Subject: robotic lawn mower for our garden range

We sell garden tools to homeowners through dealers, and want a robotic mower made for us under contract: 15,000 a year, at no more than 430 euros each ex works, without the dock. The maker moulds plastics and assembles by hand. It has no paint line, and builds moulds with two side slides at most.

The mower should keep 1,200 m² mown each week. It must cut at least 500 mm wide in one pass, at heights set by the owner from 25 mm or less to 70 mm or more, follow uneven ground, and climb a 30% slope. Owners must be able to change blades without tools.

To fit our carton and a garden gate it may measure 820 mm long, 730 wide and 350 high, and weigh 22 kg. Lifted by its grip it must bear 200 N. It will run into trees and chairs, so it must notice them, and its front must take a push of 300 N. The stop control on top must work wherever it is struck, and take 150 N.

It has to meet IEC 60335-2-107. Blades must stand still within 2 s of a stop or a lift, even if the controller has failed.

It must use things we already sell:
- our lithium iron phosphate pack: 25.6 V, 6 Ah, 30 A at most, 53 x 213 x 75 mm, 1.47 kg;
- our boundary wire;
- our dock, whose two sprung pins stand 68 mm apart and press down at about 104 mm above the ground, with 3 A at 29.2 V.

The mower stays outdoors all season, in sun, rain and dew. Our dealers must be able to replace the battery and electronics with screwdrivers alone.

# The design

**What the lawn asks of the drives**

1. *Climbing.* At the 22 kg limit, a 30% slope takes 22 x 9.81 x 0.287 = 62 N. Wet grass adds about a tenth of the weight, 21 N. On two driven wheels of 105 mm radius that is 83 x 0.105 / 2 = 4.4 N m each.

2. *Coverage.* The pack is given, so width has to earn the area. With all motors at their rating the mower draws 2 x 10.5 + 2 x 1.5 = 24 A, and a charge lasts 15 minutes. At 0.47 m/s and 0.56 m width that covers about 240 m² before overlap.

**Fitting a wide cut into a short body**

3. *Two driven rear wheels and one front caster.* This layout turns on the spot. Four driven wheels would climb better, but need two more motors and scrub the turf in turns.

4. *Two blades side by side, each 280 mm across.* One 500 mm blade would have to lie between the caster's swivel circle and the clamp that hangs the deck on the drive unit. These leave 396 mm, so it would lengthen the 727 mm body by at least 500 - 396 = 104 mm, to 831. The limit is 820. The axes stand 284 apart, so the blades sweep 564 mm, with 4 mm between their circles. Staggering them would close that strip but cost length.

**Blades that follow the ground**

5. *A floating deck.* Motors fixed to the chassis would be simpler, but would scalp every hump. The deck hangs on parallel links 100 mm long, which keep it level from 20 to 80 mm: 30 mm either way is 17.5 degrees. Its rim's leading faces slope at 35 degrees, so a bump lifts it. Two tension springs carry an estimated half to two thirds of its weight at low cuts, but only about a third at the highest.

6. *Height by screw.* The deck's steel tower rests on a slider moulded round the nut of an M12 screw, and can still ride up from it. An O-ring's friction keeps the setting. The price is 60 / 1.75 = 34 turns over the whole range.

7. *Blade on the motor's shaft.* A belt would need guards and tensioning. Each sealed 200 W motor gives 0.55 N m at 3,400 rpm. The deck is glass-filled PP, with ribs 26 mm high that carry the motors to the tower.

8. *Release by hand.* A central screw needs a tool. Here two flats on the shaft carry the torque, and two sprung steel latches hook into its groove from the far side, so spinning draws them tighter. Squeezing their tabs by 2.5 mm frees the blade. It is 2 mm hard-rolled 301 strip, tough without heat treatment, and ground on both sides of each point.

**Wheel torque at a brushed motor's price**

9. *Brushed motors throughout.* The cost aim decides this. Brushless motors last longer, but need three-phase drives. A brushed motor also brakes through one relay.

10. *Four spur stages.* Each is 45:15, so 81:1 in all. The motor's 0.08 N m becomes 6.5 N m before losses; 92.5% a stage leaves 4.7. A worm at about 55% would leave 3.6, too little. Wheel speed is 3,500 / 81 = 43 rpm.

11. *Gear materials.* At a peak of 10 N m the last mesh carries 10 / 0.0225 = 444 N over 6.6 mm of face. With module 1 and a form factor of 0.3 that is about 220 MPa, so these gears are sintered, hardened steel. The first gear carries far less and is acetal, for quiet.

12. *One housing for both drives.* It splits at the axle's level, so complete motor and axle units are laid in from above. Each 12 mm axle runs in two 6001 bearings behind a lip seal. With 200 N on one wheel, 68 mm outside the outer bearing's centre, bending is 13,600 / 170 = 80 MPa.

**Noticing trees, hands and lifting**

13. *A sliding bumper.* It moves 15 mm against two springs, from 27 to 226 N, which absorb (27 + 226) / 2 x 0.015 = 1.9 J. At full speed 20 kg carries 20 x 0.475² / 2 = 2.3 J; the braked wheels and end stops take the rest. A 300 N push exceeds the springs, so the shell rests on its stops. Hall sensors read its magnets through a sealed box, where microswitches would need openings.

14. *A stop bar across the top.* Its guide posts stand 230 mm apart and it travels 8 mm, so a push on one end, 133 mm out, lowers its middle by 8 x 115 / 248 = 3.7 mm and still releases the switch, which needs 2.3. That clears a latch, which drops all four motor relays without the controller. Each blade motor then brakes across 0.39 ohm. With 6 mm of travel the tip of the switch's lever would get only 2.6. The posts lean by up to 1.8 degrees, which takes up about 0.7 mm in their sleeves; these leave 0.8.

15. *Lift.* The caster drops 12 mm when the nose is raised, and takes its magnet away from a Hall switch. This clears the stop bar's latch directly, since a signal through the controller would fail with it. Lifting by the tail leaves the caster loaded, so a switching strip lies under the carrying grip.

**A dry place for pack and electronics**

16. *A box within the chassis.* It holds the main board and the pack, which has 4 mm of squeezed foam all round. A 4.5 mm EPDM sponge cord is pressed to 3 mm under the lid. Separate sealed cases would add parts and plugs. Membrane vents let box and drive housing breathe.

17. *Leads.* Each lead into the box carries its own grommet. Most drop into notches under the lid's seal; the two drive leads pass the floor. The blade leads hang in slack loops, since the deck moves. Two wire coils sit in the nose and two behind.

**How the pieces are made**

- Chassis, lid, deck, wheels and drive housing: moulded glass-filled PP, stiff and cheap at 15,000 a year.
- Top cover, console, hatch and stop bar: moulded ASA, coloured through, as there is no paint line.
- Bumper: unfilled PP, for knocks.
- Links, caster beam and blade hubs: glass-filled PA6. The lower link's four eyes are cored by slides from its two sides, within the limit of two.
- Tyres: TPE moulded over the wheels.
- Deck tower, motor plates, blades, latches and charge contacts: stamped.
- Axles, rods and pins: turned stainless steel.
- Bought: motors, battery, bearings, seals, switches, fuse, vents, magnets and standard fasteners.

**Order of assembly**

1. Caster beam and caster under the chassis; then sensor box, main board and battery.
2. Bumper springs and bumper, then top cover.
3. Drive unit, built and greased on the bench, screwed up from below.
4. Deck with motors and lower link, clamped to the drive unit; then slider, tower, upper link and springs.
5. Leads laid in and plugged, lid closed.
6. Console, height-screw tray and hatch.
7. On each side the wheel, its cap and then the blade.

For service, four screws free the console and twelve the lid.

**Check against the brief**

None of the changes called for below is in the model that follows yet, and all of them hold up its release.

- Cutting width 500: missed in one pass; 564 swept, less the 4 mm strip in the middle, which later passes must catch. The blades must shrink to 260 mm, with their axes staggered by 85 mm and 250 apart across: they then sweep 510 and overlap by 10, enough for worn tips and some sideways drift on slopes. The body grows to 727 + 85 - 20 = 792 at most.
- Height 25 to 70: met, 20 to 80.
- Uneven ground: to be tested.
- 1,200 m² a week: to be tested. Ten charges of 15 minutes, each with 2 hours of charging, would allow for double coverage; the smaller blades make that 10 x 0.56 / 0.51 = 11.
- 30% slope: torque not shown yet. The 4.7 N m against 4.4 needed rests on an assumed 92.5% a stage; the gears must reach 68% in all, to be measured on a greased drive unit, or the motors must be stronger. Grip on wet grass to be tested.
- Noticing trees and chairs: missed for light chairs, otherwise to be tested. The sensors need about 2 mm of travel, which takes 27 + 2 x 13.3 = 54 N; a light chair slides before that. One of 3 kg weighs 29 N, so the bumper needs a softer first stage of springing, its force to be found on grass, below what moves a chair and above what the bumper's own weight puts on it on a slope; the end stops then take more.
- Size 820 x 730 x 350: met, about 727 x 662 x 316. With the changes called for here it grows to at most 792 x 730 x 316, which leaves 820 - 792 = 28 mm of length for the rim's reach at the tail.
- Mass 22 kg: about 20 by calculation as drawn, but to be worked out again with the changes. All but motors and pack weighs 13.5 kg, to which the longer body adds up to 13.5 x 65 / 727 = 1.2, and the wider one up to 13.5 x 68 / 662 = 1.4. That could make 22.6, a miss, even before the rim's reach at the tail; the mouldings must be lightened by whatever the new sum shows above 22.
- 200 N on the grip, 300 N on the front, 150 N on the stop bar: to be tested on first mouldings.
- Stop control wherever struck: met by geometry, 3.7 mm at the middle from one end, and at least 3.5 at the tip of the switch's lever, against the 2.3 needed; the margin is to be tested on first mouldings.
- Blades still in 2 s: estimated at 1.6 s, and 1.9 s with a hot motor; to be tested. With a failed controller this is missed for lifts by one side, or by the tail beside the grip: stop bar, grip strip and the caster's lift sensor clear the latch directly, but such lifts leave the caster loaded. A second lift sensor has to be worked out for them.
- IEC 60335-2-107: missed until the rim reaches further out, and then to be tested. Blade tips run about 35 mm inside the rim's outer edge at the sides, and only 14 mm inside the deck's tail, so the foot probe is the critical test. The rim must reach further out at sides and tail, as far as the probe shows on a mock-up with the smaller blades. At the sides the bumper must move out with it, for which there are (730 - 662) / 2 = 34 mm to spare.
- Blades without tools: met if each blade is sold with its hub and driver, which come off with it; a bare blade is held to them by two screws. Whether the buyer will sell them as a set must be asked.
- Pack and dock: size and contacts met; contact plates 40 mm wide lie at the pins' spacing and height. The 30 A limit is to be tested: at their peaks the motors could draw 2 x 21 + 2 x 3.5 = 49 A, so the controller has to cut the blades' duty in time.
- Boundary wire: four coils are provided; range to be tested.
- Weather: to be tested.
- Service with screwdrivers: met, but the display board is replaced with its console, the front board with its welded box, and the odometer boards with the drive unit.
- Two side slides a mould: met on the lower link; chassis, deck and hatch have cross bores too, the tray has cross slots, and bumper and charge socket have openings toward the nose; their slides are to be settled with the mould makers.
- 430 euros: not costed; parts, moulds and assembly have to be priced before release. Brushed motors, the shared drive housing and unpainted mouldings serve it.

Weak spots that stay open: along a wall, 331 - 282 = 49 mm stays uncut, and up to 365 - 255 = 110 mm once the blades are smaller and the sides reach further out; the buyer has yet to say if that will do. With no friction brake the mower may creep on a steep slope, so a brake for the drive motors has to be worked out. A bounce that frees the caster stops the mower until the go key is pressed; this calls for a short delay in the lift circuit that still keeps within the 2 s. The deck's pivots are steel in plastic, without seals, and their wear in grit is to be tested. At 10 N m the axle's flats press on the plastic wheel hub with about 37 MPa, which needs an endurance test.

design.py (build123d, millimetres) builds the pieces and their assembly, and ends with product, the parts list, where each made piece names the folder of its shop programs. Its other words: bodies: what moves as one, the first standing still; joins: how the copies of a body hold; joints: a tree, each at 0 in the pose drawn; lifted: off the floor for this move; stops: copies that meet at the end of a range; loops: pins that close a linkage; couples: gears, screws, belts and cables; followers: pushed along until they touch; rolls: how it runs on the floor; springs: their two ends; cables: drawn only; order: each copy with the way it comes from, and how far; show: about six seconds of the product at work; along: threaded on before the wire is fixed; in_place: wound, tied or threaded where it sits; yearly: how many are made in a year; spec: the ratings, loads, sizes and flows of such a product; drives: what moves each axis. Part 1 of 4:

FILE: design.py
"""Robotic lawn mower: two driven wheels, a caster and two blades in a floating deck. The nose points to -x, the left side to -y."""

import functools
import math

from build123d import *


# ---- Axes
AXLE_X, AXLE_Z = 10, 105
WHEEL_R, TYRE_IN, TYRE_OUT = 105, 232, 302
BLADE_X, BLADE_Y, BLADE_R = -295, 142, 140
CUT, CUT_LOW, CUT_HIGH = 40, 20, 80  # the blades' height above the lawn: as it stands, and its range
CASTER_X, CASTER_TRAIL, CASTER_R, CASTER_DROP = -531, 28, 42, 12
BUMPER_TRAVEL, BUMPER_SWAY, STOP_TRAVEL = 15, 2.5, 8  # sway: sideways play of all mounts but the front left, for a knock on a corner and for heat

# ---- Mouldings in general
WALL, HEAVY_WALL, RIB = 3, 3.5, 2.4
DRAFT, RIB_DRAFT, SHUT_OFF = 1, 0.7, 4  # the last, where the halves of a mould shut on each other
WALL_R, ROOT_R = WALL / 2, 1  # in the inside corners of walls, and at the roots of ribs and bosses
BOSS, PILOT, CLEAR = 8.6, 3.35, 4.6  # for 4.2 thread-forming screws
SMALL_BOSS, SMALL_PILOT, SMALL_CLEAR = 6.2, 2.3, 3.2  # for 2.9 thread-forming screws

# ---- Bumper: each row is a station from the nose to the tail, with a point on each of its creases
BUMPER_ROWS = [
    # skirt's foot, shoulder, rim of the plateau, edge of the hollow, floor of the hollow
    ((-610, 0), (-605, 0, 136), (-558, 0, 213), (-503, 0, 229), (-488, 0)),
    ((-607, 100), (-602, 100, 137), (-556, 90, 212), (-502, 75, 228), (-487, 65)),
    ((-592, 193), (-587, 191, 140), (-545, 165, 213), (-498, 135, 227), (-484, 118)),
    ((-552, 267), (-547, 263, 147), (-515, 207, 219), (-482, 162, 230), (-472, 140)),
    ((-481, 316), (-478, 311, 160), (-470, 225, 228), (-455, 169, 235), (-452, 146)),
    ((-422, 329), (-421, 324, 170), (-438, 228, 235), (-432, 170, 240), (-432, 147)),
    ((-388, 331), (-388, 326, 172), (-414, 226, 238), (-412, 170, 243), (-412, 147)),
    ((-355, 331), (-355, 327, 163), (-382, 215, 230), (-385, 168, 245), (-385, 145)),
    ((-290, 331), (-290, 327, 140), (-305, 205, 206), (-320, 160, 236), (-330, 135)),
    ((-215, 324), (-216, 321, 116), (-235, 205, 178), (-265, 155, 215), (-285, 125)),
    ((-162, 297), (-164, 295, 108), (-195, 200, 161), (-235, 145, 203), (-262, 112)),
    ((-137, 252), (-139, 251, 112), (-175, 190, 155), (-218, 130, 196), (-250, 98)),
    ((-131, 200), (-133, 200, 118), (-168, 160, 155), (-212, 105, 195), (-245, 80)),
]
BUMPER_BLENDS = (6, 7, 3)
HOLLOW_FLOOR = (-488, 225, 0.2)  # a point of the hollow's floor (x, z), and its slope
SKIRT_Z, NOTCH_Z, NOTCH_Y = 58, 73, (80, 106)
BUMPER_BACK, BUMPER_OPEN = -408, 226  # the shell is open behind this x and inside this y
SLOT_Z, SLOT_W, SLOT_H = 111, 146, 20  # the charging slot
SLOT_SEAM = (176, 36, 0.8)  # round the slot: width, height and depth
LENS_X, LENS_W, LENS_FLUTE = (-572, -541), 170, (-584, 210, 48)  # the flute across the lens: its axis (x, z) and diameter

# ---- Top cover and console, which share one form: stations from the front to the middle of the tail
BODY_ROWS = [
    # fender's lip, fender's root, blend at the root, shoulder, inner end of the shoulder's bevel
    ((-440, 230, 135), (-440, 227, 185), 10, (-440, 224, 246), (-440, 156, 288)),
    ((-400, 233, 135), (-400, 230, 185), 10, (-400, 226, 258), (-400, 157, 300)),
    ((-378, 234, 135), (-378, 231, 185), 10, (-378, 227, 261), (-378, 158, 303)),
    ((-362, 235, 135), (-362, 232, 185), 10, (-362, 228, 255), (-362, 158, 298)),
    ((-346, 235, 135), (-346, 232, 185), 10, (-346, 228, 253), (-346, 158, 295)),
    ((-320, 236, 135), (-320, 233, 185), 10, (-320, 229, 259), (-320, 159, 301)),
    ((-260, 238, 135), (-260, 235, 185), 12, (-260, 230, 272), (-260, 160, 314)),
    ((-200, 239, 135), (-200, 236, 187), 16, (-205, 230, 279), (-205, 160, 321)),
    ((-150, 245, 137), (-160, 236, 197), 22, (-165, 230, 283), (-165, 160, 325)),
    ((-120, 261, 152), (-135, 235, 212), 26, (-135, 230, 284), (-135, 160, 326)),
    ((-101, 268, 188), (-108, 234, 231), 24, (-105, 230, 285), (-110, 160, 327)),
    ((-64, 272, 220), (-68, 233, 246), 16, (-68, 230, 284), (-82, 160, 326)),
    ((0, 272, 239), (-14, 231, 249), 6, (-18, 229, 281), (-48, 158, 323)),
    ((58, 268, 229), (24, 222, 245), 3, (21, 220, 275), (-27, 151, 319)),
    ((99, 245, 208), (52, 186, 240), 3, (49, 185, 270), (-15, 128, 315)),
    ((115, 130, 200), (63, 100, 237), 3, (60, 100, 267), (-10, 70, 313)),
    ((117, 0, 199), (65, 0, 236), 3, (62, 0, 267), (-9, 0, 313)),
]
LIP_BLEND, SHOULDER_BLEND = 5, 4
CROWN_X, CROWN_Z, CROWN_R, CAMBER_R = -85, 310.5, 1030, 2000  # the top's highest point, and its radii along and across
TROUGH, TROUGH_Y, TROUGH_BACK, TROUGH_SLOPE = 6, 145, -58, 24  # the shallow bed of hatch and stop bar: depth, half width, end, width of its bank
COVER_FRONT = ((-409, 228), (-421, 0))
COVER_EDGE = [(-440, 250), (-394, 238), (-172, 148), (-100, 144)]  # lower edge, seen from the side
ARCH_R, TAIL_Z = 123, 185
TAIL_WALL = 4.3  # the cover is thicker round the carrying grip
TAIL_GRIP, GRIP_STRIP, GRIP_STRIP_X = Location((115, 0, 192), (0, 33, 0)), (12, 260, 4.5), -10.5  # the carrying grip; a switching strip lies under it, where the fingers bear
SEAM = [(-97, 330), (-95, 287), (-50, 270), (-5, 257), (32, 249), (80, 240)]  # between cover and console, seen from the side
HATCH_X, HATCH_Y = (-391, -98), 135
HINGE_X, HINGE_Z, HINGE_Y, HATCH_OPEN = -380.5, 251, 70, 90
HINGE_PIN = (4, 16, 3, 4.6)  # diameter and length, and those of its neck
GRIP_X, GRIP_Y, GRIP_Z = -132, 58, 284
GRIP_SCREW, CATCH = (-116, 68), (-106, 40)
STOP_X, STOP_Y = (-96, -62), 133
STOP_POST, STOP_SLEEVE_Z, STOP_SPRING = (-78, 115), 272, 18  # guide posts, the end of their sleeves, the springs' fitted length
STOP_SLEEVE_BORE = 9.3  # the bar rocks freely when one end is pushed, and still lets the switch go
STOP_PAD_Z, STOP_LEVER = 268, (2, 8.3)  # a washer on the middle post holds the switch's lever at this slope and its tip so far from the holes, 1.5 past its trip
STOP_SWITCH_AT, STOP_SWITCH_PILOT = (STOP_POST[0] + 3.2, 14.9, STOP_PAD_Z + STOP_LEVER[1]), 1.75  # midway between its holes, on the face that it is screwed to
COVER_SCREWS = [(-375, 195, 238), (-190, 198, 275), (73, 159, 208), (73, 70, 208)]  # where cover and chassis meet; the last pair carries the grip
CONSOLE_SCREWS, CONSOLE_RESTS = [(-82, 198, 280.5), (-42, 204, 276.5)], [(18, 180, 268)]  # a driver reaches the screws past the drive unit
CONSOLE_SLOT, CONSOLE_SCREW_SLOT = 2.6, 1.6  # the left pin locates the console; the right pin and the right screws stand in slots that are so much longer

# ---- Display, in its own plane: x down the slope, z out of it
PANEL_AT, PANEL_TILT, PANEL_SIZE, PANEL_T = (17, 0, 277), 35, (50, 155), 2.5
PANEL_R, BEZEL = (10, 15), (4.5, 1.5)  # upper and lower corners; the console's bead round the panel: width and height
WINDOW, STATUS = (-3, 19, 36), (-23, -13, 68)  # x from, x to, half width
KEYS, KEY_R = [(7, -63, 22, 14), (1, 45, 10, 14), (14, 45, 10, 14), (7, 63, 22, 14)], (2.5, 8)  # back, up, down, go: x, y and size; corners, and the two that follow the panel's
RAIN_PINS = [(2, -47), (12, -47)]
PANEL_SCREWS, PANEL_BOARD, PANEL_BOARD_Z = [(-10, 24), (-10, 62)], (40, 158), -8.2

# ---- Chassis and what it carries
FLOOR_Z, FLOOR_TOP, EDGE_TOP = 143, 146, 164
CHASSIS_PLAN = [(-562, 135), (-502, 202), (-372, 215), (-358, 270), (-297, 270), (-283, 215), (62, 215), (88, 160)]
DRAINS = [(-540, 22), (-490, 90), (-440, 180), (-425, 22), (-378, 22), (-378, 100), (-380, 180), (-336, 210), (-205, 80), (-152, 150), (60, 14)]
BOX_X, BOX_Y, BOX_R, BOX_TOP = (-135, 31), 158, 28, 233  # the sealed box, at the middle of its wall
LID_Z, SEAL_D = 236, 4.5  # a cord of closed-cell EPDM sponge, squeezed by a third
LID_SCREWS = [(-149, 42), (-149, 112), (-88, 172), (-10, 172), (45, 112), (45, 42)]  # close enough to keep the seal squeezed between them
DOME_D, DOME_TOP = 118, 220
TOWER_HOLE = (-301, -174, 46)
BATTERY, BATTERY_X, BAY = (53, 213, 75), -1.5, (61, 221, 83)
PAD = (44, 60, 6)  # foam, squeezed by a third
BOARD, BOARD_AT, BOARD_SCREWS = (88, 240), (-84, 0, 164), [(-39, 115), (39, 115), (-39, 38), (39, 38)]  # screws from the board's middle
FRONT_BOARD, FRONT_BOARD_AT, FRONT_PEGS, FRONT_COIL = (30, 240), (-518, 0, 191.8), [(-9, 96), (9, 24)], (-3, 110)  # pegs and coils from the board's middle
SENSOR_Z, SENSOR_TOP, SENSOR_WALL, FRONT_SCREWS = 188, 196, 2, [(0, 131), (25, 28)]  # the welded box round the front board, and its ears
FRONT_PEG_D = (2.3, 2.3, SMALL_CLEAR - 0.1, 2.3)  # the inner left peg locates the front board; the others are slim, for shrinkage and heat, and keep it from turning
BOARD_T, BOARD_R = 1.6, 2
PLUGS = {  # the sockets on the main board, from its middle
    "supply": (37, -54), "left blade": (-28, -76), "right blade": (-28, 76), "left drive": (37, -88), "right drive": (37, 88), "charge": (-38, -26),
    "left coil": (-26, -115), "right coil": (-26, 115), "front": (-39, 22), "display": (39, 57), "grip": (39, -24), "switch": (12, -115.5), "thermistor": (39, 24),
}
FRONT_PLUG, PANEL_PLUG, STOP_PLUG, ODOMETER_PLUG = (3, 76), (-8, 43), (-8, -43), (12, 0)
FLOOR_GROMMETS, GROMMET_HOLE, VENT_HOLE = [(-60, -136), (-60, 136)], 20, 10  # the drive leads' plugs pass these holes
ENTRIES = {  # notches in the top of the box's wall: each lead is laid in with its grommet, and the lid's seal closes over it
    "charge": (BOX_X[0], -58), "front": (BOX_X[0], 58), "left coil": (BOX_X[0], -94), "right coil": (BOX_X[0], 94), "grip": (BOX_X[1], -124), "display": (-50, BOX_Y),
    "left blade": (BOX_X[0], -76), "right blade": (BOX_X[0], 76),
}
ENTRY_Z, ENTRY_D = 221, 10.6
LEAD_D, BLADE_LEAD_D, LEAD_SQUEEZE = 4.5, 6, 0.12
MOTOR_LEAD_HOLE, BUMP_SENSOR_AHEAD = (-205, 130), 4  # so far ahead of its magnet, a sensor's field falls by a third in 2 mm of travel
SWITCH_AT, FUSE_AT = (-114, -116), (-114, 116)
COIL_AT, COIL_SCREW, BUZZER = (-238, 198), (-224.5, 198, FLOOR_TOP + 22.2), (-33, 0)  # the buzzer from the main board's middle
BUMPER_MOUNTS = [(-470, 160, 208), (-334, 244, 174)]  # x, y and the height of the pad
BUMPER_SPRING, BUMPER_SPRING_L, BUMPER_SPRING_D, CRADLE_Z = (-476, 108), 47, 17, 196
BUMPER_MAGNET, LENS_SCREW, SOCKET_SCREW = (-516, 48, 205.5), (-557.5, 96, 195), (-587, 84, 140)
SOCKET_X, SOCKET_Z, CONTACT_Y = (-600, -572), 100, 34
CONTACT, CONTACT_SCREW = (20, 40, 8, 11.5, 1), 6.5  # plate's length and width, tail's width and length, thickness; the screw from the tail's root
CONTACT_X, CONTACT_Z = SOCKET_X[1] - 2.5, SOCKET_Z + 2.5

# ---- Deck, at the cutting height CUT
PAN_PLAN = [(-420, 0), (-426, 42), (-452, 82), (-472, 135), (-468, 222), (-432, 277), (-362, 297), (-295, 298), (-235, 294), (-172, 248), (-141, 170)]
RIM_PLAN = [(-444, 0), (-454, 45), (-486, 88), (-506, 133), (-534, 148), (-556, 134), (-564, 116), (-574, 118), (-574, 145), (-562, 180), (-513, 252), (-433, 305), (-330, 319), (-224, 314), (-160, 266), (-140, 205)]
RIM_SCREWS = [(-215, 296), (-275, 307), (-340, 306), (-405, 298), (-452, 274), (-486, 237), (-520, 178), (-494, 154)]
RIM_H, RAMP = (28, 18), 35  # the rim's height at nose and tail; its leading faces slope so, and a bump lifts the deck
RAMP_FEET = [(-542, 0), (-542, 130), (-530, 180), (-503, 232), (-463, 274), (-415, 303), (-340, 335), (-80, 345)], [(-422, 0), (-429, 42), (-456, 82), (-474, 114), (-498, 135), (-530, 144)]  # outside, and in the caster's bay
DECK_RIB, DECK_RIB_H = 2.4, 26  # a grid on the roof carries the motors to the tower
DECK_RIBS = [((-343, 0), (-343, 280)), ((-296, 0), (-296, 102)), ((-296, 182), (-296, 284)), ((-224, 0), (-224, 274)), ((-412, 44), (-156, 44)), ((-444, 96), (-156, 96)), ((-456, 188), (-166, 188))]
DEFLECTORS = [[(-472, 214.5), (-440, 212), (-440, 186)], [(-382, 297), (-394, 254), (-338, 281), (-338, 296)], [(-420, 22), (-392, 16), (-392, -1)]]  # under the roof
RIM_Z, ROOF_Z = CUT - 8, CUT + 31.5
BLADE_T, BLADE_TIP, BLADE_EDGE, BLADE_WAIST = 2, 6, (66, 32), (66, 41)  # thickness, half the tip, length of a point's side and of its cutting edge, the waist's radius and half length
BLADE_DISH = (107, 52, 4)  # between these radii the blade rises so far to its flat centre
BLADE_SCREW_R, BLADE_BORE, BLADE_WINDOW = 30, 48, (28, 44, 21)  # window: inner and outer radius, half angle
BLADE_SEAT = BLADE_DISH[2] + BLADE_T  # this and the next heights count from the cutting plane
LATCH_Z, LATCH_T, LATCH_TAB, LATCH_TRAVEL, LATCH_WALL = 13.6, 1.5, (36, 14, 1), 2.5, 22.4  # tab: outer face's radius, width and lower end; the wall that its spring stands on
LATCH_SPRING_D, LATCH_SPRING_Z = 4, BLADE_SEAT + 4.1
DRIVER_Z, DRIVER_T, DRIVER_NECK, DRIVER_LEG = LATCH_Z + LATCH_T + 0.2, 4, 18, 9
DRIVER_SLOT = 0.8  # one leg stands in a round hole of the hub, the other in a slot that is so much longer
SHAFT_D, SHAFT_FLATS, SHAFT_NECK, SHAFT_TIP, SHAFT_SHOULDER = 10, 8, 6.6, 7, 30.6  # the blade motor's shaft
MOTOR_D, MOTOR_L, MOTOR_FLANGE, MOTOR_SCREW_R = 80, 96, 13.5, 52
LINK_L, LINK_AT, UPPER_AT = 100, (-48, 94), (-163, 190)  # both links lie level at mid height
LINK_ANGLE = math.degrees(math.asin((CUT - (CUT_LOW + CUT_HIGH) / 2) / LINK_L))
LINK_DX, LINK_DZ = -LINK_L * math.cos(math.radians(LINK_ANGLE)), LINK_L * math.sin(math.radians(LINK_ANGLE))
LINK_Y, ROD_D, ROD_L, ROD_NOSE, CLAMP_Y = (126, 142), 10, 330, (1.5, 8), 64  # the rod's ends taper by so much a side, over this length
ROD_CLIP_Y = LINK_Y[1] + 1.1  # the clips leave the nylon link room to swell
PIN_D, PIN_L, PIN_CLIP_Y, SPRING_Y = 8, 76, 20.2, 32
TOWER_X, TOWER_W, TOWER_T, ANCHOR_Z, FINGER_Z = (-292, -228), 34, 2, CUT + 50, CUT + 133
TOWER_SCREWS, TOWER_COLLAR = [(-282, 7), (-238, 7)], 1.5
SCREW_X, GUIDE_X, SCREW_PITCH, NUT_Z = -322, -346, 1.75, -1.5  # height screw, its guide, and the nut in the slider
FRICTION_CORD, FRICTION_GAP = 2.5, 2.05  # an O-ring under the tray keeps the setting
TRAY_X, TRAY_Y, TRAY_Z, TRAY_SCREWS = (-366, -166), 118, 234, [(-315, 106), (-275, 106)]
THIN_NUT_Z = TRAY_Z - FRICTION_GAP - 6  # the underside of the nut that squeezes the O-ring

# ---- Drive unit; places along the axle are measured from the middle
TUBE_R, TUBE_Y, CASE_R, CASE_Y = 30, 206, 28.2, 141.5
MODULE, PINION_TEETH, WHEEL_TEETH, SHIFT, GEAR_W, CLUSTER_W, PINION_W = 1, 15, 45, 0.3, 8, 5, 7.5  # four stages of 3:1; each train runs in 15 g of PAO lithium grease, NLGI 2, put in before the housing is closed
LAY_X = AXLE_X + MODULE * (PINION_TEETH + WHEEL_TEETH) / 2
DRIVE_MOTOR_D, DRIVE_MOTOR_L, DRIVE_SCREW_R = 42, 66, 14.5
PLATE_Y, PLATE_T, ODOMETER_D, ODOMETER_BORE, ODOMETER_Y, MOTOR_TABS = 90, 2, 40, 9.4, 22.4, [(0, -15), (0, 15)]  # the odometer board sits on the motor's terminals
PINION_Y, FIRST_Y, SECOND_Y, THIRD_Y, OUTPUT_Y = 95, 95.6, 104.5, 111.9, 117.8
BEARING_Y, SEAL_Y, HUB_Y, FLAT_Y, AXLE_END = (146, 195), 203.5, (214, 270), 244, 275  # bearings 6001
BEARING_SEAT, SLEEVE_Y, SLEEVE = 27.95, 5.5, (8, 15, 7.2)  # the leads' sleeves: diameter, length and the hole that squeezes them
CASE_SCREWS = [(-27, 35), (-27, 100), (-27, 160), (-27, 200), (47, 160), (47, 200), (75, 50), (75, 120)]
CASE_RIBS, CASE_COLLAR = (28, 55, 82, 108, 145, 170), (186, 1.2)  # the collar at each end of the tube: where it starts, and its height
BEAD, BEAD_PLAN = (1.6, 1), [(-21, 204), (40.5, 204), (40.5, 146.6), (67.6, 146.6)]  # sealant in a groove between the halves: width and depth, and its way
DRIVE_MOUNTS, CASE_VENT_Z = [(-43, 181), (63, 181)], AXLE_Z - 30.5
LUGS, CAP_R, CAP_BEAD, CAP_BEAD_H, CAP_TURN, CAP_PEG, CAP_PEG_R = 15, 91, 1, 1.8, 100, 6.2, 62
CAP_PEG_HOLE = 6.9  # the tyre's lip centres the cap, so its pegs have room for shrinkage
CAP_RECESS = (38, 81.5, 17, 43)  # from and to, half its inner side, half its angle at the rim

# ---- Caster
STEM_D, STEM_TOP, ARM_Z, ARM_Y, ARM_R, ROLLER_W = 10, 184, 92, 54, 15, 68
ROLLER_DIMPLE = 6.7  # its depth leaves the nylon roller room to swell between its washers
BEAM_Y, BEAM_HUB, BEAM_SCREWS = 122, (122.5, 157), [(-551, 62), (-551, 98), (-478, 30)]


# ---- Shapes that many pieces share

def both(points):
    """Each point with its mirror image across the middle plane."""
    return [(p[0], side * p[1], *p[2:]) for p in points for side in (-1, 1)]


def slope(degrees):
    return math.tan(math.radians(degrees))


def ring_wire(half, steps):
    """A crease all round: a spline through the half outline and its mirror image, shut by a line where it is hidden."""
    points = [Vector(p.X, -p.Y, p.Z) for p in half[:0:-1]] + half
    return Wire([Edge.make_spline(points, parameters=[-s for s in steps[:0:-1]] + steps), Edge.make_line(points[-1], points[0])])


def skin(rings, blends, inset=0):
    """A solid of straight bands between creases, each crease blended. Rings run from the middle plane outward; the first and the last are flat."""
    rings = [[Vector(p) for p in ring] for ring in rings]
    count, steps = len(rings[0]), [0]
    for k in range(1, count):
        steps.append(steps[-1] + sum((ring[k] - ring[k - 1]).length for ring in rings) / len(rings))
    if inset:
        flats = [(ring[0] - ring[-1]).cross(ring[count // 2] - ring[-1]).normalized() for ring in (rings[0], rings[-1])]
        flats = [n * math.copysign(1, n.Z) for n in flats]
        way, moved = math.copysign(1, rings[0][-1].X - rings[0][0].X), []
        for i, ring in enumerate(rings):
            moved.append([])
            for k, p in enumerate(ring):
                along = (ring[min(k + 1, count - 1)] - p).normalized() + (p - ring[k - 1]).normalized() if 0 < k < count - 1 else p - ring[k - 1] if k else Vector(0, 1, 0)
                a, b = [(rings[j + 1][k] - rings[j][k]).cross(along * way).normalized() if 0 <= j < len(rings) - 1 else flats[j > 0] for j in (i - 1, i)]
                moved[-1].append(p - (a + b) * (inset / (1 + a.dot(b))))
        rings = moved
    faces, last = [], ring_wire(rings[0], steps)
    faces.append(Face(last))
    for i, ring in enumerate(rings[1:], 1):
        blend = blends[i - 1] if i <= len(blends) else 0
        if not blend:
            faces += Shell.make_loft([last, last := ring_wire(ring, steps)], ruled=True).faces()
            continue
        sizes = blend if isinstance(blend, list) else [blend] * count
        before, after = [[p + (q - p).normalized() * size for p, q, size in zip(ring, rings[j], sizes)] for j in (i - 1, i + 1)]
        start, middle, end = [ring_wire(half, steps) for half in (before, [(a + p * 2 + b) / 4 for a, p, b in zip(before, ring, after)], after)]
        faces += Shell.make_loft([last, start], ruled=True).faces() + Shell.make_loft([start, middle, end]).faces()
        last = end
    return Solid(Shell([*faces, Face(last)])).fix()


def rounded_wire(x0, x1, y0, y1, z, r):
    wire = Wire.make_polygon([(x0, y0, z), (x1, y0, z), (x1, y1, z), (x0, y1, z)])
    return wire.fillet_2d(r, wire.vertices()) if r > 0 else wire


def block(x0, x1, y0, y1, z0, z1, r=0, draft=DRAFT):
    """A block of these sizes at z0, with corners of radius r, that narrows by its draft toward z1."""
    (x0, x1), (y0, y1), d = sorted((x0, x1)), sorted((y0, y1)), abs(z1 - z0) * slope(draft)
    if not r and not d:
        return Solid.make_box(x1 - x0, y1 - y0, abs(z1 - z0), Plane((x0, y0, min(z0, z1))))
    return Solid.make_loft([rounded_wire(x0, x1, y0, y1, z0, r), rounded_wire(x0 + d, x1 - d, y0 + d, y1 - d, z1, r and max(r - d, 0.3))], ruled=True)


def box(x0, x1, y0, y1, z0, z1):
    return block(x0, x1, y0, y1, z0, z1, draft=0)


def peg(x, y, z0, z1, d, draft=DRAFT):
    """An upright round of diameter d at z0, that narrows by its draft toward z1."""
    base, high = Plane((x, y, z0), x_dir=(1, 0, 0), z_dir=(0, 0, z1 - z0)), abs(z1 - z0)
    return Solid.make_cone(d / 2, d / 2 - high * slope(draft), high, base) if draft else Solid.make_cylinder(d / 2, high, base)


def rib(p, q, z0, z1, t=RIB):
    """A wall between two points of the plan, t thick at z0."""
    return keel(p, q, z0, z1, t, [abs(z1 - z0) * slope(RIB_DRAFT)] * 2)


def keel(p, q, z0, z1, t, runs):
    """A rib whose ends slope, each over its run."""
    length, less = math.dist(p, q), abs(z1 - z0) * slope(RIB_DRAFT)
    root, top = [[(x0, -half, z), (x1, -half, z), (x1, half, z), (x0, half, z)] for x0, x1, half, z in ((0, length, t / 2, z0), (runs[0], length - runs[1], t / 2 - less, z1))]
    sides = [[root[k - 1], root[k], top[k], top[k - 1]] for k in range(4)]
    return Solid(Shell([Face(Wire.make_polygon(corners)) for corners in (root, top, *sides)])).fix().moved(Location((*p, 0), (0, 0, math.degrees(math.atan2(q[1] - p[1], q[0] - p[0])))))


def boss(x, y, face, root, d=BOSS):
    return peg(x, y, face, root, d, -RIB_DRAFT)


def hole(x, y, z0, z1, d):
    return peg(x, y, z0, z1, d, 0)


def pilot(x, y, mouth, end, d=PILOT):
    return peg(x, y, mouth, end, d, RIB_DRAFT)


def oblong(x, y, z0, z1, d, run, turn=90, draft=0):
    """An upright slot or boss, d wide at z0, whose round ends lie run apart, across the mower or as turned."""
    with BuildSketch(mode=Mode.PRIVATE) as near:
        SlotCenterToCenter(run, d, rotation=turn)
    with BuildSketch(mode=Mode.PRIVATE) as far:
        SlotCenterToCenter(run, d - 2 * abs(z1 - z0) * slope(draft), rotation=turn)
    return Solid.make_loft([end.sketch.face().outer_wire().moved(Location((x, y, z))) for end, z in ((near, z0), (far, z1))], ruled=True)


def tower(x, y, foot, top, inset=0, d=15):
    """A hollow pillar with a screw inside its top; with an inset, its room."""
    return peg(x, y, top - inset * 1.2, foot - bool(inset), d - 2 * inset, -DRAFT)


def rod(x, z, y0, y1, d):
    """A round that lies across the mower."""
    return Solid.make_cylinder(d / 2, abs(y1 - y0), Plane((x, min(y0, y1), z), x_dir=(0, 0, 1), z_dir=(0, 1, 0)))


def across(profile, y0=-400, y1=400):
    """A side view (x, z), drawn across the mower."""
    return Solid.extrude(Face(Wire.make_polygon([(x, y0, z) for x, z in profile])), (0, y1 - y0, 0))


def turned(profile):
    """A profile (radius, z) turned about z."""
    return Solid.revolve(Face(Wire.make_polygon([(r, 0, z) for r, z in profile])), 360, Axis.Z)


def lug(x, z, r, foot, y, t):
    """A plate across y, t thick at its foot (x from, x to, z), that ends round about x, z."""
    x0, x1, z0 = foot
    plate = across([(x0, z0), (x1, z0), (x + r, z), (x - r, z)], y - t, y + t) + rod(x, z, y - t, y + t, 2 * r)
    return plate & block(min(x0, x - r) - 9, max(x1, x + r) + 9, y - t / 2, y + t / 2, z0, z + math.copysign(r + 1, z - z0), draft=RIB_DRAFT)


def scoop(place, length, width, r, flare, inset=0):
    """A hollow with a flat floor on that plane, and banks that spread by flare (along, across) for each millimetre of height."""
    grow = [inset * (math.hypot(1, f) - f) for f in flare]
    wires = [rounded_wire(-length / 2 - grow[0] - h * flare[0], length / 2 + grow[0] + h * flare[0], -width / 2 - grow[1] - h * flare[1], width / 2 + grow[1] + h * flare[1], h - inset, r + inset + h * 0.4) for h in (0, 50)]
    return Solid.make_loft(wires, ruled=True).moved(place)


def inside_edges(shape, hollow=False):
    """The edges along which two faces meet in a sharp inside corner; for a hollow, those of the piece round it."""
    met, found = {}, []
    for face in shape.faces():
        for edge in face.edges():
            normal = face.normal_at(edge @ 0.5)
            if edge in met and normal.cross(met[edge]).dot(edge % 0.5) * (1 if hollow else -1) > 0.7:
                found.append(edge)
            met[edge] = normal
    return ShapeList(found)


def level(edges, *heights):
    """Those of the edges that lie on one of these levels."""
    return ShapeList(edge for edge in edges if any(all(abs((edge @ t).Z - z) < 0.01 for t in (0, 0.5, 1)) for z in heights))


def upright(edges):
    return ShapeList(edge for edge in edges if abs((edge % 0.5).Z) > 0.9)


def blunt(solid, z, r=WALL_R):
    """A pocket or a pillar, with its edges on that level rounded."""
    return solid.fillet(r, level(solid.edges(), z))


def rooted(solid, z, r=ROOT_R):
    """A wall, rib or boss that rises or hangs from the level z, with a fillet all round its root."""
    room = solid.bounding_box()
    ground = box(room.min.X - 5, room.max.X + 5, room.min.Y - 5, room.max.Y + 5, z, z + math.copysign(9, z - room.center().Z))
    joined = (solid + ground).solid()
    return joined.fillet(r, level(inside_edges(joined), z)) - ground


# ---- The outer form

@functools.cache
def bumper_form(inset=0, rows=tuple(BUMPER_ROWS)):
    x0, z0, rise = HOLLOW_FLOOR
    rings = [[(*row[0], 40) for row in rows], *[[row[i] for row in rows] for i in (1, 2, 3)], [(*row[4], z0 + (row[4][0] - x0) * rise) for row in rows]]
    return skin(rings, BUMPER_BLENDS[:3], inset)


def crown_z(x, y=0):
    return CROWN_Z - CROWN_R + math.sqrt(CROWN_R**2 - (x - CROWN_X) ** 2) - y * y / (2 * CAMBER_R)


@functools.cache
def crown(depth=0):
    """All that lies under the top's surface, taken so much lower."""
    half, wires = 300 + depth, []
    for k in range(6):
        x = -470 - depth + k * (122 + depth * 0.4)
        top = [Vector(x, y, crown_z(x, y) - depth) for y in (-half, 0, half)]
        foot = [Vector(x, y, 90 - depth) for y in (half, -half)]
        wires.append(Wire([Edge.make_spline(top), *Wire.make_polygon([top[2], *foot, top[0]], close=False).edges()]))
    return Solid.make_loft(wires)


def trough_bank(inset):
    """The room above the sloping banks of the trough."""
    rings = []
    for rise in (-3, 10):
        out = rise * TROUGH_SLOPE / TROUGH
        y, back, r = TROUGH_Y + out, TROUGH_BACK + out * 0.6, 24 + out * 0.6
        corner = [(back - r + r * math.cos(math.radians(a)), y - r + r * math.sin(math.radians(a))) for a in (0, 30, 60, 90)]
        plan = [(back, 0), (back, 60), (back, y - r - 20), *corner, *[(x, y) for x in (back - r - 20, -150, -220, -330, -455)]]
        rings.append([(px, py, crown_z(px, py) - TROUGH + rise - inset) for px, py in plan])
    return skin([[(x, y, 200) for x, y, _ in rings[0]], *rings, [(x, y, 350) for x, y, _ in rings[1]]], ())


PANEL_PLACE = Location(PANEL_AT, (0, PANEL_TILT, 0))


@functools.cache
def body_form(inset=0):
    """Top cover and console as one solid."""
    lip, root, blend, shoulder, bevel = zip(*BODY_ROWS[::-1])
    foot = [(x + max(x, 0) / 120 * (z - 110) * slope(3), y + min(y, 240) / 240 * (z - 110) * slope(3), 110) for x, y, z in lip]
    with BuildPart() as form:
        add(skin([foot, lip, root, shoulder, bevel, [(x - 2, y * 0.98, 345) for x, y, _ in bevel]], (LIP_BLEND, list(blend), SHOULDER_BLEND), inset))
        add(crown(inset * 1.02), mode=Mode.INTERSECT)
        add(trough_bank(inset) - crown(TROUGH + inset * 1.02), mode=Mode.SUBTRACT)
        add(scoop(PANEL_PLACE * Location((12, 0, 0)), 84, 168, 10, (1.3, 2.2), inset), mode=Mode.SUBTRACT)  # the display's bed
        add(scoop(TAIL_GRIP, 60, 344, 8, (1.2, 1.6), inset), mode=Mode.SUBTRACT)  # carrying grip in the tail
    return form.part


def under_cover(lift=0):
    """All that lies below the top cover's lower edge."""
    edge = [(x, z + lift) for x, z in COVER_EDGE]
    return across([(-480, 60), (-480, edge[0][1]), *edge, (AXLE_X, edge[-1][1]), (AXLE_X, TAIL_Z + lift), (160, TAIL_Z + lift), (160, 60)]) + [rod(AXLE_X, AXLE_Z, side * 180, side * 400, 2 * (ARCH_R + lift)) for side in (-1, 1)]


def ahead_of_cover(shift=0):
    (x, y), (nose, _) = COVER_FRONT
    edge = Edge.make_three_point_arc((x + shift, -y, 100), (nose + shift, 0, 100), (x + shift, y, 100))
    rest = Wire.make_polygon([(x + shift, y, 100), (x + shift + 3, 300, 100), (-500, 300, 100), (-500, -300, 100), (x + shift + 3, -300, 100), (x + shift, -y, 100)], close=False)
    return Solid.extrude(Face(Wire([edge, *rest.edges()])), (0, 0, 250))


def console_room(grow=0):
    """All that lies behind and above the seam."""
    top, *rest = [Vector(x - grow, -300, z - grow) for x, z in SEAM]
    corner = Vector(rest[-1].X, -300, top.Z)
    return Solid.extrude(Face(Wire([Edge.make_spline(rest), *Wire.make_polygon([rest[-1], corner, top, rest[0]], close=False).edges()])), (0, 600, 0))


def under_bumper(lift=0):
    """All that lies below the skirt, with the notch ahead of the caster."""
    (inner, outer), low, high = NOTCH_Y, SKIRT_Z + lift, NOTCH_Z + lift
    front = [(-400, 0), (-400, low), (-outer, low), (-inner, high), (inner, high), (outer, low), (400, low), (400, 0)]
    return Solid.extrude(Face(Wire.make_polygon([(-680, y, z) for y, z in front])), (620, 0, 0))


# ---- Bumper

def lens_room(grow=0):
    return block(LENS_X[0] - grow, LENS_X[1] + grow, -LENS_W / 2 - grow, LENS_W / 2 + grow, 175, 240, 9 + grow, 0.5)


def slot_room():
    """The charging slot, with its bevelled mouth."""
    wires = [Plane((x, 0, SLOT_Z), x_dir=(0, 1, 0), z_dir=(1, 0, 0)) * rounded_wire(-SLOT_W / 2 - 2 * more, SLOT_W / 2 + 2 * more, -SLOT_H / 2 - more, SLOT_H / 2 + more, 0, SLOT_H / 2 - 1 + more) for x, more in ((-612, 6), (-599, -1))]
    return Solid.make_loft(wires, ruled=True)


def slot_seam():
    width, high, deep = SLOT_SEAM
    outer, inner = [Solid.extrude(Face(Plane((-615, 0, SLOT_Z), x_dir=(0, 1, 0), z_dir=(1, 0, 0)) * rounded_wire(less - width / 2, width / 2 - less, less - high / 2, high / 2 - less, 0, high / 2 - 2 - less)), (20, 0, 0)) for less in (0, 1.2)]
    return outer - inner - bumper_form(deep)


def lens_flute(inset=0):
    x, z, d = LENS_FLUTE
    return rod(x, z, -LENS_W / 2 - 0.1, LENS_W / 2 + 0.1, d + 2 * inset)


def bumper_opening():
    flare = 2  # its draft, down to the ground
    return block(BUMPER_BACK - flare, -50, -BUMPER_OPEN - flare, BUMPER_OPEN + flare, 20, 300, 12, 0.52)


def make_bumper():
    spring_x, spring_y = BUMPER_SPRING
    with BuildPart() as room:
        add(bumper_form(HEAVY_WALL))
        for x, y, z in both(BUMPER_MOUNTS):  # a boss that runs in the chassis' slot, and ribs that ride on its pad
            add([boss(x, y, z - WALL - 0.3, 260), rib((x - 9, y), (x + 9, y), z + 40, z, 2.8), rib((x, y - 10), (x, y + 10), z + 40, z, 2.8)], mode=Mode.SUBTRACT)
        for y in (-spring_y, spring_y):  # the springs' seats, each with a gusset ahead and a roof behind
            add([block(spring_x - 3.2, spring_x + 0.3, y - 7.8, y + 7.8, 232, CRADLE_Z + 0.5, draft=0.5), keel((spring_x - 32, y), (spring_x - 1, y), 232, CRADLE_Z + 0.5, 3, (28, 0.5))], mode=Mode.SUBTRACT)
            add(rib((spring_x - 1, y), (spring_x + 26, y), 240, CRADLE_Z + BUMPER_SPRING_D + 0.8, 2.8), mode=Mode.SUBTRACT)
        add([boss(x, y, z, 240) for x, y, z in both([BUMPER_MAGNET])] + [boss(x, y, z, 240, SMALL_BOSS) for x, y, z in both([LENS_SCREW])] + [boss(x, y, z, 200) for x, y, z in both([SOCKET_SCREW])], mode=Mode.SUBTRACT)
    with BuildPart() as part:
        add(bumper_form())
        add(room.part, mode=Mode.SUBTRACT)
        add([under_bumper(), bumper_opening()], mode=Mode.SUBTRACT)
        add([lens_room(0.4), slot_room(), slot_seam()], mode=Mode.SUBTRACT)
        add([pilot(x, y, z - 4, z + 17) for x, y, z in both([SOCKET_SCREW])] + [pilot(x, side * y, z - 4, z + deep) for (x, y, z), deep in zip(BUMPER_MOUNTS, (21, 19)) for side in (-1, 1)] + [pilot(x, y, z - 1, z + 9, SMALL_PILOT) for x, y, z in both([LENS_SCREW])], mode=Mode.SUBTRACT)
        add([pilot(x, y, z - 1, z + 16) for x, y, z in both([BUMPER_MAGNET])], mode=Mode.SUBTRACT)
    return part.part


def lens_leg(y0, y1, inset=0):
    """The side view of the lens' legs, between these two y; their edges lean for the mould's shut-off."""
    (x, _, z), high = LENS_SCREW, 60
    foot, top = 4.1 - inset, 4.1 - inset + high * slope(SHUT_OFF)
    return across([(x - foot, z - 2.5), (x + foot, z - 2.5), (x + top, z - 2.5 + high), (x - top, z - 2.5 + high)], y0, y1)


def make_nose_lens():
    x, y, z = LENS_SCREW
    edge = LENS_W / 2
    with BuildPart() as room:
        add(bumper_form(WALL))
        add(lens_flute(WALL), mode=Mode.SUBTRACT)
        add([lens_leg(side * (edge - 3), side * (edge + 3)) & block(x - 9, x + 9, side * (edge - 2.8), side * (edge + 3), 225, z - 2.5, draft=RIB_DRAFT) for side in (-1, 1)], mode=Mode.SUBTRACT)
    with BuildPart() as part:
        add(bumper_form() & block(*LENS_X, -edge, edge, 185, 240, 9, 0.5))
        add([room.part, lens_flute()], mode=Mode.SUBTRACT)
        add([block(x - 4, x + 4, side * (edge - 2), side * (y + 4), z - 2.5, z, 1.5, 0) for side in (-1, 1)])  # ears
        fillet(level(inside_edges(part.part), z), ROOT_R)
        fillet([corner for corner in inside_edges(part.part) if (corner @ 0.5).Z > z + 6 and abs((corner @ 0.5).Y) < LENS_W / 2 - 2], 0.6)  # the legs' roots
        add([hole(x, side * y, z - 3, z + 1, SMALL_CLEAR) for side in (-1, 1)], mode=Mode.SUBTRACT)
    return part.part


def socket_room():
    """The pocket that takes the dock's pins, with square seats for the contacts' shoulders and slits for their tails."""
    _, width, tail, _, t = CONTACT
    wires = [Plane((x, 0, 0), x_dir=(0, 1, 0), z_dir=(1, 0, 0)) * rounded_wire(-70 + less, 70 - less, CONTACT_Z + less - 0.26, CONTACT_Z + 17 - less, 0, 3) for x, less in ((SOCKET_X[0] - 1, -0.02), (CONTACT_X, 0.26))]
    pocket = Solid.make_loft(wires, ruled=True)
    seats = [box(x0, x1, y - w / 2 - 0.15, y + w / 2 + 0.15, CONTACT_Z, CONTACT_Z + t + 0.2) for x0, x1, w in ((CONTACT_X - 2, CONTACT_X, width), (CONTACT_X - 0.5, SOCKET_X[1] + 0.5, tail)) for y in (-CONTACT_Y, CONTACT_Y)]
    return pocket.fillet(ROOT_R, pocket.faces().sort_by(Axis.X)[-1].edges()) + seats


def make_charge_socket():
    x, y, z = SOCKET_SCREW
    with BuildPart() as part:
        add(block(*SOCKET_X, -73, 73, SOCKET_Z, SOCKET_Z + 22, 1.5, RIB_DRAFT))
        add([block(x - 10, x + 10, side * 70, side * (y + 10), SOCKET_Z, SOCKET_Z + 2.5, 2, 0) for side in (-1, 1)])
        add([tower(x, side * y, SOCKET_Z, z) for side in (-1, 1)] + [rib((x + dx, side * 71), (x + dx, side * y), SOCKET_Z + 1, SOCKET_Z + 21) for dx in (-5, 5) for side in (-1, 1)])
        fillet([edge for edge in inside_edges(part.part) if abs((edge @ 0.5).Y) > 71.5], ROOT_R)
        seat, screw = CONTACT_Z + CONTACT[4], CONTACT_X + CONTACT_SCREW
        for at in (-CONTACT_Y, CONTACT_Y):  # each contact's tail is screwed up against a boss, with its lead's ring terminal
            add([peg(screw, at, seat, seat + 10, SMALL_BOSS, RIB_DRAFT), rib((CONTACT_X + 1, at), (screw, at), seat, seat + 9, 2.8)])
            add(peg(screw, at, seat + 11, seat - 1, SMALL_PILOT + 0.2, RIB_DRAFT), mode=Mode.SUBTRACT)
        add([tower(x, side * y, SOCKET_Z, z, 2.5) + hole(x, side * y, z - 5, z + 1, CLEAR) for side in (-1, 1)] + [socket_room()], mode=Mode.SUBTRACT)
    return part.part


def contact_outline():
    length, width, tail, reach, _ = CONTACT
    half = [(-length, width / 2, 2), (0, width / 2, 1), (0, tail / 2, 0), (reach, tail / 2, 2)]
    return half + [(x, -y, r) for x, y, r in half[::-1]]


def rounded_face(corners):
    """A face within corners (x, y, radius)."""
    area = sum(p[0] * q[1] - q[0] * p[1] for p, q in zip(corners, [*corners[1:], corners[0]]))
    with BuildSketch() as sketch:
        Polygon(*[c[:2] for c in corners[:: 1 if area > 0 else -1]], align=None)
        for x, y, r in corners:
            if r:
                fillet(sketch.vertices().sort_by_distance((x, y, 0))[0], r)
    return sketch.sketch.face()


def make_charge_contact():
    with BuildPart() as part:
        extrude(rounded_face(contact_outline()), CONTACT[4])
        add(hole(CONTACT_SCREW, 0, -1, 2, SMALL_CLEAR), mode=Mode.SUBTRACT)
    return part.part


# ---- Top cover, console, hatch and stop bar

def hatch_opening(inset=0):
    return block(HATCH_X[0] - 2.6 + inset, -80, -HATCH_Y - 1 + inset, HATCH_Y + 1 - inset, 200, 340, 2, 0)


def make_top_cover():
    with BuildPart() as part:
        add(body_form())
        room = body_form(HEAVY_WALL) - block(64, 140, -172, 172, 170, 260, 0, -DRAFT) + (body_form(TAIL_WALL) & box(60, 140, -176, 176, 160, 262))
        add(room - [boss(x, y, z, z + 40) for x, y, z in both(COVER_SCREWS)], mode=Mode.SUBTRACT)
        add(under_cover(), mode=Mode.SUBTRACT)
        add(ahead_of_cover(), mode=Mode.SUBTRACT)
        add(console_room(0.2), mode=Mode.SUBTRACT)
        add(hatch_opening(), mode=Mode.SUBTRACT)
        add([box(-430, HATCH_X[0] + 2, y - 0.6, y + 0.6, 230, 270) - crown(TROUGH + 1) for y in (-HATCH_Y - 0.2, HATCH_Y + 0.2)], mode=Mode.SUBTRACT)  # the hatch's seams run on to the front
        fillet([edge for edge in inside_edges(part.part) if any(math.dist(tuple(edge @ 0.5)[:2], (x, y)) < BOSS for x, y, _ in both(COVER_SCREWS))], ROOT_R)  # the bosses' roots
        add([pilot(x, y, z - 1, z + 17) for x, y, z in both(COVER_SCREWS)], mode=Mode.SUBTRACT)
    return part.part


def stop_well(inset=0):
    """The console's well for the stop bar, open toward the hatch."""
    return block(-125, STOP_X[1] + 0.7 + inset, -STOP_Y - 0.7 - inset, STOP_Y + 0.7 + inset, GRIP_Z - inset, 320, 8 + inset, -DRAFT)


def panel_outline(grow=0):
    (x, y), (upper, lower) = [size / 2 + grow for size in PANEL_SIZE], [r + grow for r in PANEL_R]
    return rounded_face([(-x, -y, upper), (x, -y, lower), (x, y, lower), (-x, y, upper)])


def panel_bezel():
    """Both its flanks lean further than the bed does, so that it leaves the mould."""
    width, high = BEZEL
    with BuildPart() as bezel:
        extrude(panel_outline(width + 1).moved(Location((0, 0, -0.7))), high + 0.7, taper=PANEL_TILT + 5)
        extrude(panel_outline(0.3), high, taper=-PANEL_TILT - 2, mode=Mode.SUBTRACT)
    return bezel.part.moved(PANEL_PLACE)


def panel_opening():
    near, far = [(PANEL_PLACE * Location((x, 0, 0))).position.X for x in (-21, 22)]
    return block(near, far, -74, 74, 240, 320, 10, 0)


def switch_screws():
    x, y, z = STOP_SWITCH_AT
    return [(x, y + side * SUB_MICROSWITCH_PITCH / 2, z) for side in (-1, 1)]


def switch_pilots(length):
    return [Solid.make_cylinder(STOP_SWITCH_PILOT / 2, length + 0.5, Plane((x - 0.5, y, z), z_dir=(1, 0, 0))) for x, y, z in switch_screws()]


def make_console(drilled=True):
    (post_x, post_y), (left_rest, right_rest) = STOP_POST, both(CONSOLE_RESTS)
    seat, floor, hood = STOP_SWITCH_AT[0], GRIP_Z - WALL, GRIP_Z + 8
    with BuildPart() as room:
        add(body_form(HEAVY_WALL))
        add(stop_well(WALL), mode=Mode.SUBTRACT)
        add([boss(x, y, z, z + 40) for x, y, z in both(CONSOLE_SCREWS) + [left_rest]] + [oblong(*right_rest, right_rest[2] + 40, BOSS, CONSOLE_SLOT, draft=-RIB_DRAFT)], mode=Mode.SUBTRACT)
        add([block(-5, 28, side * 74.6, side * 77.6, 300, 250, draft=RIB_DRAFT) & box(-40, 40, -90, 90, PANEL_BOARD_Z, -1).moved(PANEL_PLACE) for side in (-1, 1)], mode=Mode.SUBTRACT)  # the display board is drawn against these
    with BuildPart() as part:
        add(body_form())
        add(room.part, mode=Mode.SUBTRACT)
        add(console_room(), mode=Mode.INTERSECT)
        add([stop_well(WALL) & box(SEAM[1][0], -72, -200, 200, 270, 292), panel_bezel()])
        add([stop_well(), panel_opening()], mode=Mode.SUBTRACT)
        add([block(CATCH[0] - 9, -80, -52, 52, GRIP_Z, GRIP_Z - WALL, 4, 0), block(STOP_X[0], -72, -STOP_Y + 2, STOP_Y - 2, GRIP_Z, GRIP_Z - WALL, 4, 0)])  # the ledge that the hatch shuts on, and the well's floor
        add([rooted(peg(post_x, y, GRIP_Z - 1, STOP_SLEEVE_Z, 14.5), floor) for y in (-post_y, post_y)] + [rooted(peg(x, y, GRIP_Z - 1, GRIP_Z - 5.5, 11), floor) for x, y in both([CATCH])])
        add([block(post_x - 7.8, post_x + 7.8, -7.8, 28, GRIP_Z - 1, hood, 5)] + [block(seat - 0.05, seat + 9, y - 2.4, y + 2.4, floor + 1, z - 3.5, draft=0.5) for _, y, z in switch_screws()])  # a hood over the switch's terminals, and its two seats
        add([peg(post_x, y, STOP_SLEEVE_Z, GRIP_Z + 1, STOP_SLEEVE_BORE, -RIB_DRAFT) for y in (-post_y, post_y)] + [peg(post_x, 0, floor - 0.5, hood + 1, 11.2), block(post_x - 5, seat - 0.1, 0, 25.4, floor - 0.5, hood - 2.5, draft=0.5)], mode=Mode.SUBTRACT)
        fillet(level(inside_edges(part.part), GRIP_Z), 0.7)  # the stop bar comes down so close to the well's wall
        fillet([edge for edge in inside_edges(part.part) if abs((edge @ 0.5).Y) > 170 and edge.length > 20], ROOT_R)  # the bosses' roots
        fillet([edge for edge in inside_edges(part.part) if (edge @ 0.5).Z > 302 and edge.length > PANEL_SIZE[1]], WALL_R)  # under the bank of the display's bed
        if drilled:
            add(switch_pilots(11), mode=Mode.SUBTRACT)
        add([hole(x, y, GRIP_Z - 3.2, GRIP_Z + 1, 6.1) for x, y in both([CATCH])] + [pilot(x, y, z - 1, z + 17) for x, y, z in both(CONSOLE_SCREWS) + [left_rest]], mode=Mode.SUBTRACT)
        add([oblong(x, y, z - 1, z + 17, PILOT, CONSOLE_SLOT, draft=RIB_DRAFT) for x, y, z in [right_rest]], mode=Mode.SUBTRACT)
    return part.part


def hatch_field(inset=0):
    """All that lies under the hatch's face: a low bevel round a raised field."""
    rings = []
    for margin, rise in ((-4, -0.3), (30, 2.3)):
        front, y = HATCH_X[0] + margin, HATCH_Y - margin
        plan = [(front, 0), (front, y / 2), (front, y - 22), (front + 1, y - 8), (front + 8, y - 1), (front + 22, y), *[(x, y) for x in (-310, -240, -160, -80)]]
        rings.append([(px, py, crown_z(px, py) - TROUGH + rise - inset) for px, py in plan])
    return skin([[(x - 1, y * 1.01, 200) for x, y, _ in rings[0]], *rings, [(x + 1, y * 0.99, 340) for x, y, _ in rings[1]]], ())


def grip_notch(grow=0):
    return block(GRIP_X - grow, -70, -GRIP_Y - grow, GRIP_Y + grow, 270, 320, 14 + grow, 0)


def make_hatch():
    x, y = GRIP_SCREW
    with BuildPart() as room:
        add(crown(TROUGH + 2.4))
        add([lug(HINGE_X, HINGE_Z, 4.5, (HINGE_X - 5, HINGE_X + 16, HINGE_Z + 16), at, 4.2) for at in (-HINGE_Y - 4.5, -HINGE_Y + 4.5, HINGE_Y - 4.5, HINGE_Y + 4.5)], mode=Mode.SUBTRACT)
        add([boss(x, side * y, GRIP_Z + WALL, 310, SMALL_BOSS) for side in (-1, 1)], mode=Mode.SUBTRACT)
        add([rib((-360, at), (-145, at), 310, 262, 2.6) - crown(TROUGH + 9) for at in (-105, -40, 40, 105)], mode=Mode.SUBTRACT)
    with BuildPart() as part:
        add(block(*HATCH_X, -HATCH_Y, HATCH_Y, 230, 320, 2, 0))
        add(hatch_field(), mode=Mode.INTERSECT)
        add(crown(TROUGH - 1.2), mode=Mode.INTERSECT)
        add(room.part, mode=Mode.SUBTRACT)
        add(grip_notch(0.3), mode=Mode.SUBTRACT)
        add([rod(HINGE_X, HINGE_Z, -HINGE_Y - 9, HINGE_Y + 9, HINGE_PIN[0] + 0.2)] + [pilot(x, side * y, GRIP_Z + 2, GRIP_Z + 14, SMALL_PILOT) for side in (-1, 1)], mode=Mode.SUBTRACT)
    return part.part


def grip_cup(inset=0):
    return block(GRIP_X + 0.4 + inset, HATCH_X[1] - 0.6 - inset, -GRIP_Y + 0.4 + inset, GRIP_Y - 0.4 - inset, GRIP_Z + inset, 312, 13 - inset, -DRAFT if inset else DRAFT)

def make_hatch_grip():
    x, y = GRIP_SCREW
    with BuildPart() as part:
        add(grip_cup() & crown(TROUGH - 3))
        add(blunt(grip_cup(WALL), GRIP_Z + WALL), mode=Mode.SUBTRACT)
        add(block(-108, -90, -44, 44, GRIP_Z + 12, 320, 0, -DRAFT), mode=Mode.SUBTRACT)
        add(rooted(block(-118, -108, -20, 20, GRIP_Z + 1, GRIP_Z + 16, 4, 3), GRIP_Z + WALL))  # finger tab
        add([block(x - 6, x + 6, side * 50, side * (y + 6), GRIP_Z, GRIP_Z + WALL, 3, 0) for side in (-1, 1)] + [peg(px, py, GRIP_Z + 1, GRIP_Z + 5.5, 10) for px, py in both([CATCH])])
        add(blunt(block(-115.8, -110.2, -17.8, 17.8, GRIP_Z - 1, GRIP_Z + 13.5, 2, 3), GRIP_Z + 13.5, ROOT_R), mode=Mode.SUBTRACT)
        add([hole(x, side * y, GRIP_Z - 1, GRIP_Z + 4, SMALL_CLEAR) for side in (-1, 1)] + [hole(px, py, GRIP_Z - 1, GRIP_Z + 3.2, 6.1) for px, py in both([CATCH])], mode=Mode.SUBTRACT)
    return part.part


def stop_form(inset=0):
    """The stop bar: a beam with rounded edges that follows the top's camber."""
    (x0, x1), foot = STOP_X, GRIP_Z + STOP_TRAVEL - bool(inset)
    with BuildPart() as form:
        add(block(x0 + inset, x1 - inset, -STOP_Y + inset, STOP_Y - inset, foot, 320, 8 - inset, 2))
        add(crown(3 - STOP_TRAVEL + inset), mode=Mode.INTERSECT)
        fillet(form.faces().sort_by(Axis.Z)[-1].edges(), 5.5 - inset)
        add(block(x0 - 20, x0 + 5 + inset, -GRIP_Y - inset, GRIP_Y + inset, GRIP_Z + 7 + STOP_TRAVEL - inset, 320, 8 + inset, -12), mode=Mode.SUBTRACT)  # room for the fingers
    return form.part


def make_stop_bar():
    x, y = STOP_POST
    seat, posts = GRIP_Z + STOP_SPRING, ((-y, STOP_SLEEVE_Z), (0, STOP_PAD_Z), (y, STOP_SLEEVE_Z))
    with BuildPart() as room:
        add(stop_form(2.5))
        for at, end in posts:
            add([peg(x, at, end, 315, 8.5, -RIB_DRAFT), rib((x - 9, at), (x + 9, at), 315, seat, 2), rib((x, at - 9), (x, at + 9), 315, seat, 2)], mode=Mode.SUBTRACT)
    with BuildPart() as part:
        add(stop_form())
        add(room.part, mode=Mode.SUBTRACT)
        add([peg(x, at, end, seat - 1, 8.5, -RIB_DRAFT) for at, end in posts])
        fillet([edge for edge in inside_edges(part.part) if (edge @ 0.5).X < x - 9.5], ROOT_R)  # round the room for the fingers
        add([peg(x, at, end - 1, end + 18, 5.2, RIB_DRAFT) + pilot(x, at, end + 17, crown_z(x, at) + STOP_TRAVEL - 5.6) for at, end in posts], mode=Mode.SUBTRACT)  # a long screw runs up each post and stiffens it
    return part.part


# ---- Display

def key_outline(x, y, length, width, grow=0):
    small, large = KEY_R
    outer = (-1 if y < 0 else 1) * (length > width)
    return rounded_face([(x + a * (length / 2 + grow), y + b * (width / 2 + grow), grow + (large if (a, b) == (1, outer) else small)) for a, b in ((-1, -1), (1, -1), (1, 1), (-1, 1))])


def display_openings(grow=0):
    """Through panel and mat, for the LCD and the status lamp."""
    (x0, x1, half), (s0, s1, _) = WINDOW, STATUS
    return [block(x0 + 3 - grow, x1 - 3 + grow, 4 - half - grow, half - 4 + grow, -2, 3, 1, 0), block(s0 + 4 - 4 * grow, s1 - 2 + grow, -12 - grow, 12 + grow, -2, 3, 1, 0)]


def make_display_panel():
    (x0, x1, half), (s0, s1, status) = WINDOW, STATUS
    with BuildPart() as part:
        extrude(panel_outline(), PANEL_T, taper=3)
        add([boss(x, y, PANEL_BOARD_Z, 0.5, SMALL_BOSS) for x, y in both(PANEL_SCREWS)] + [boss(x, y, -4, 0.5, 6.4) for x, y in RAIN_PINS])
        add([block(x0, x1, -half, half, PANEL_T - 1, 4, 3, 0), block(s0, s1, -status, status, PANEL_T - 1, 4, 3, 0), block(-2.5, 16.5, -51.5, -42.5, PANEL_T - 1, 4, 4.4, 0)], mode=Mode.SUBTRACT)
        add(display_openings(), mode=Mode.SUBTRACT)
        for key in KEYS:
            extrude(key_outline(*key, 0.3), PANEL_T + 1, mode=Mode.SUBTRACT)
        add([pilot(x, y, PANEL_BOARD_Z - 1, 1, SMALL_PILOT) for x, y in both(PANEL_SCREWS)] + [hole(x, y, -5, 3, 3.15) for x, y in RAIN_PINS], mode=Mode.SUBTRACT)  # the rain pins are potted in these holes
    return part.part


def pane_outline(x0, x1, half):
    return [(x0 + 0.2, -half + 0.2, 3), (x1 - 0.2, -half + 0.2, 3), (x1 - 0.2, half - 0.2, 3), (x0 + 0.2, half - 0.2, 3)]


def make_display_window():
    with BuildPart() as part:
        extrude(rounded_face(pane_outline(*WINDOW)), 1)
    return part.part


def make_status_window():
    with BuildPart() as part:
        extrude(rounded_face(pane_outline(*STATUS)), 1)
    return part.part


def make_keypad():
    """One mat, bonded to the back of the panel all round each key; a thin web lets the key sink."""
    with BuildPart() as part:
        add(block(-19.5, 21.5, -73.6, 73.6, -1, 0, 12.5, 0))
        add(display_openings(0.5) + [hole(x, y, -2, 1, SMALL_BOSS + 0.8) for x, y in both(PANEL_SCREWS) + RAIN_PINS], mode=Mode.SUBTRACT)
        for key in KEYS:
            extrude(key_outline(*key, 0.8), -0.4, mode=Mode.SUBTRACT)
            loft([key_outline(*key, grow).moved(Location((0, 0, z))) for grow, z in ((0, -0.5), (-0.14, PANEL_T + 1))], ruled=True)
    return part.part


def board(size, holes):
    with BuildPart() as part:
        with BuildSketch():
            RectangleRounded(*size, BOARD_R)
            with Locations(*holes):
                Circle(SMALL_CLEAR / 2, mode=Mode.SUBTRACT)
        extrude(amount=BOARD_T)
    return part.part


def make_display_board():
    return board(PANEL_BOARD, both(PANEL_SCREWS) + RAIN_PINS)


def make_main_board():
    return board(BOARD, both(BOARD_SCREWS))


def make_front_board():
    return board(FRONT_BOARD, both(FRONT_PEGS))


def sensor_room(z0, z1, grow=0, draft=0):
    """The plan of the room round the front board."""
    x, y = [size / 2 + 1 + grow for size in FRONT_BOARD]
    return block(-x, x, -y, y, z0, z1, BOARD_R + 1 + grow, draft)
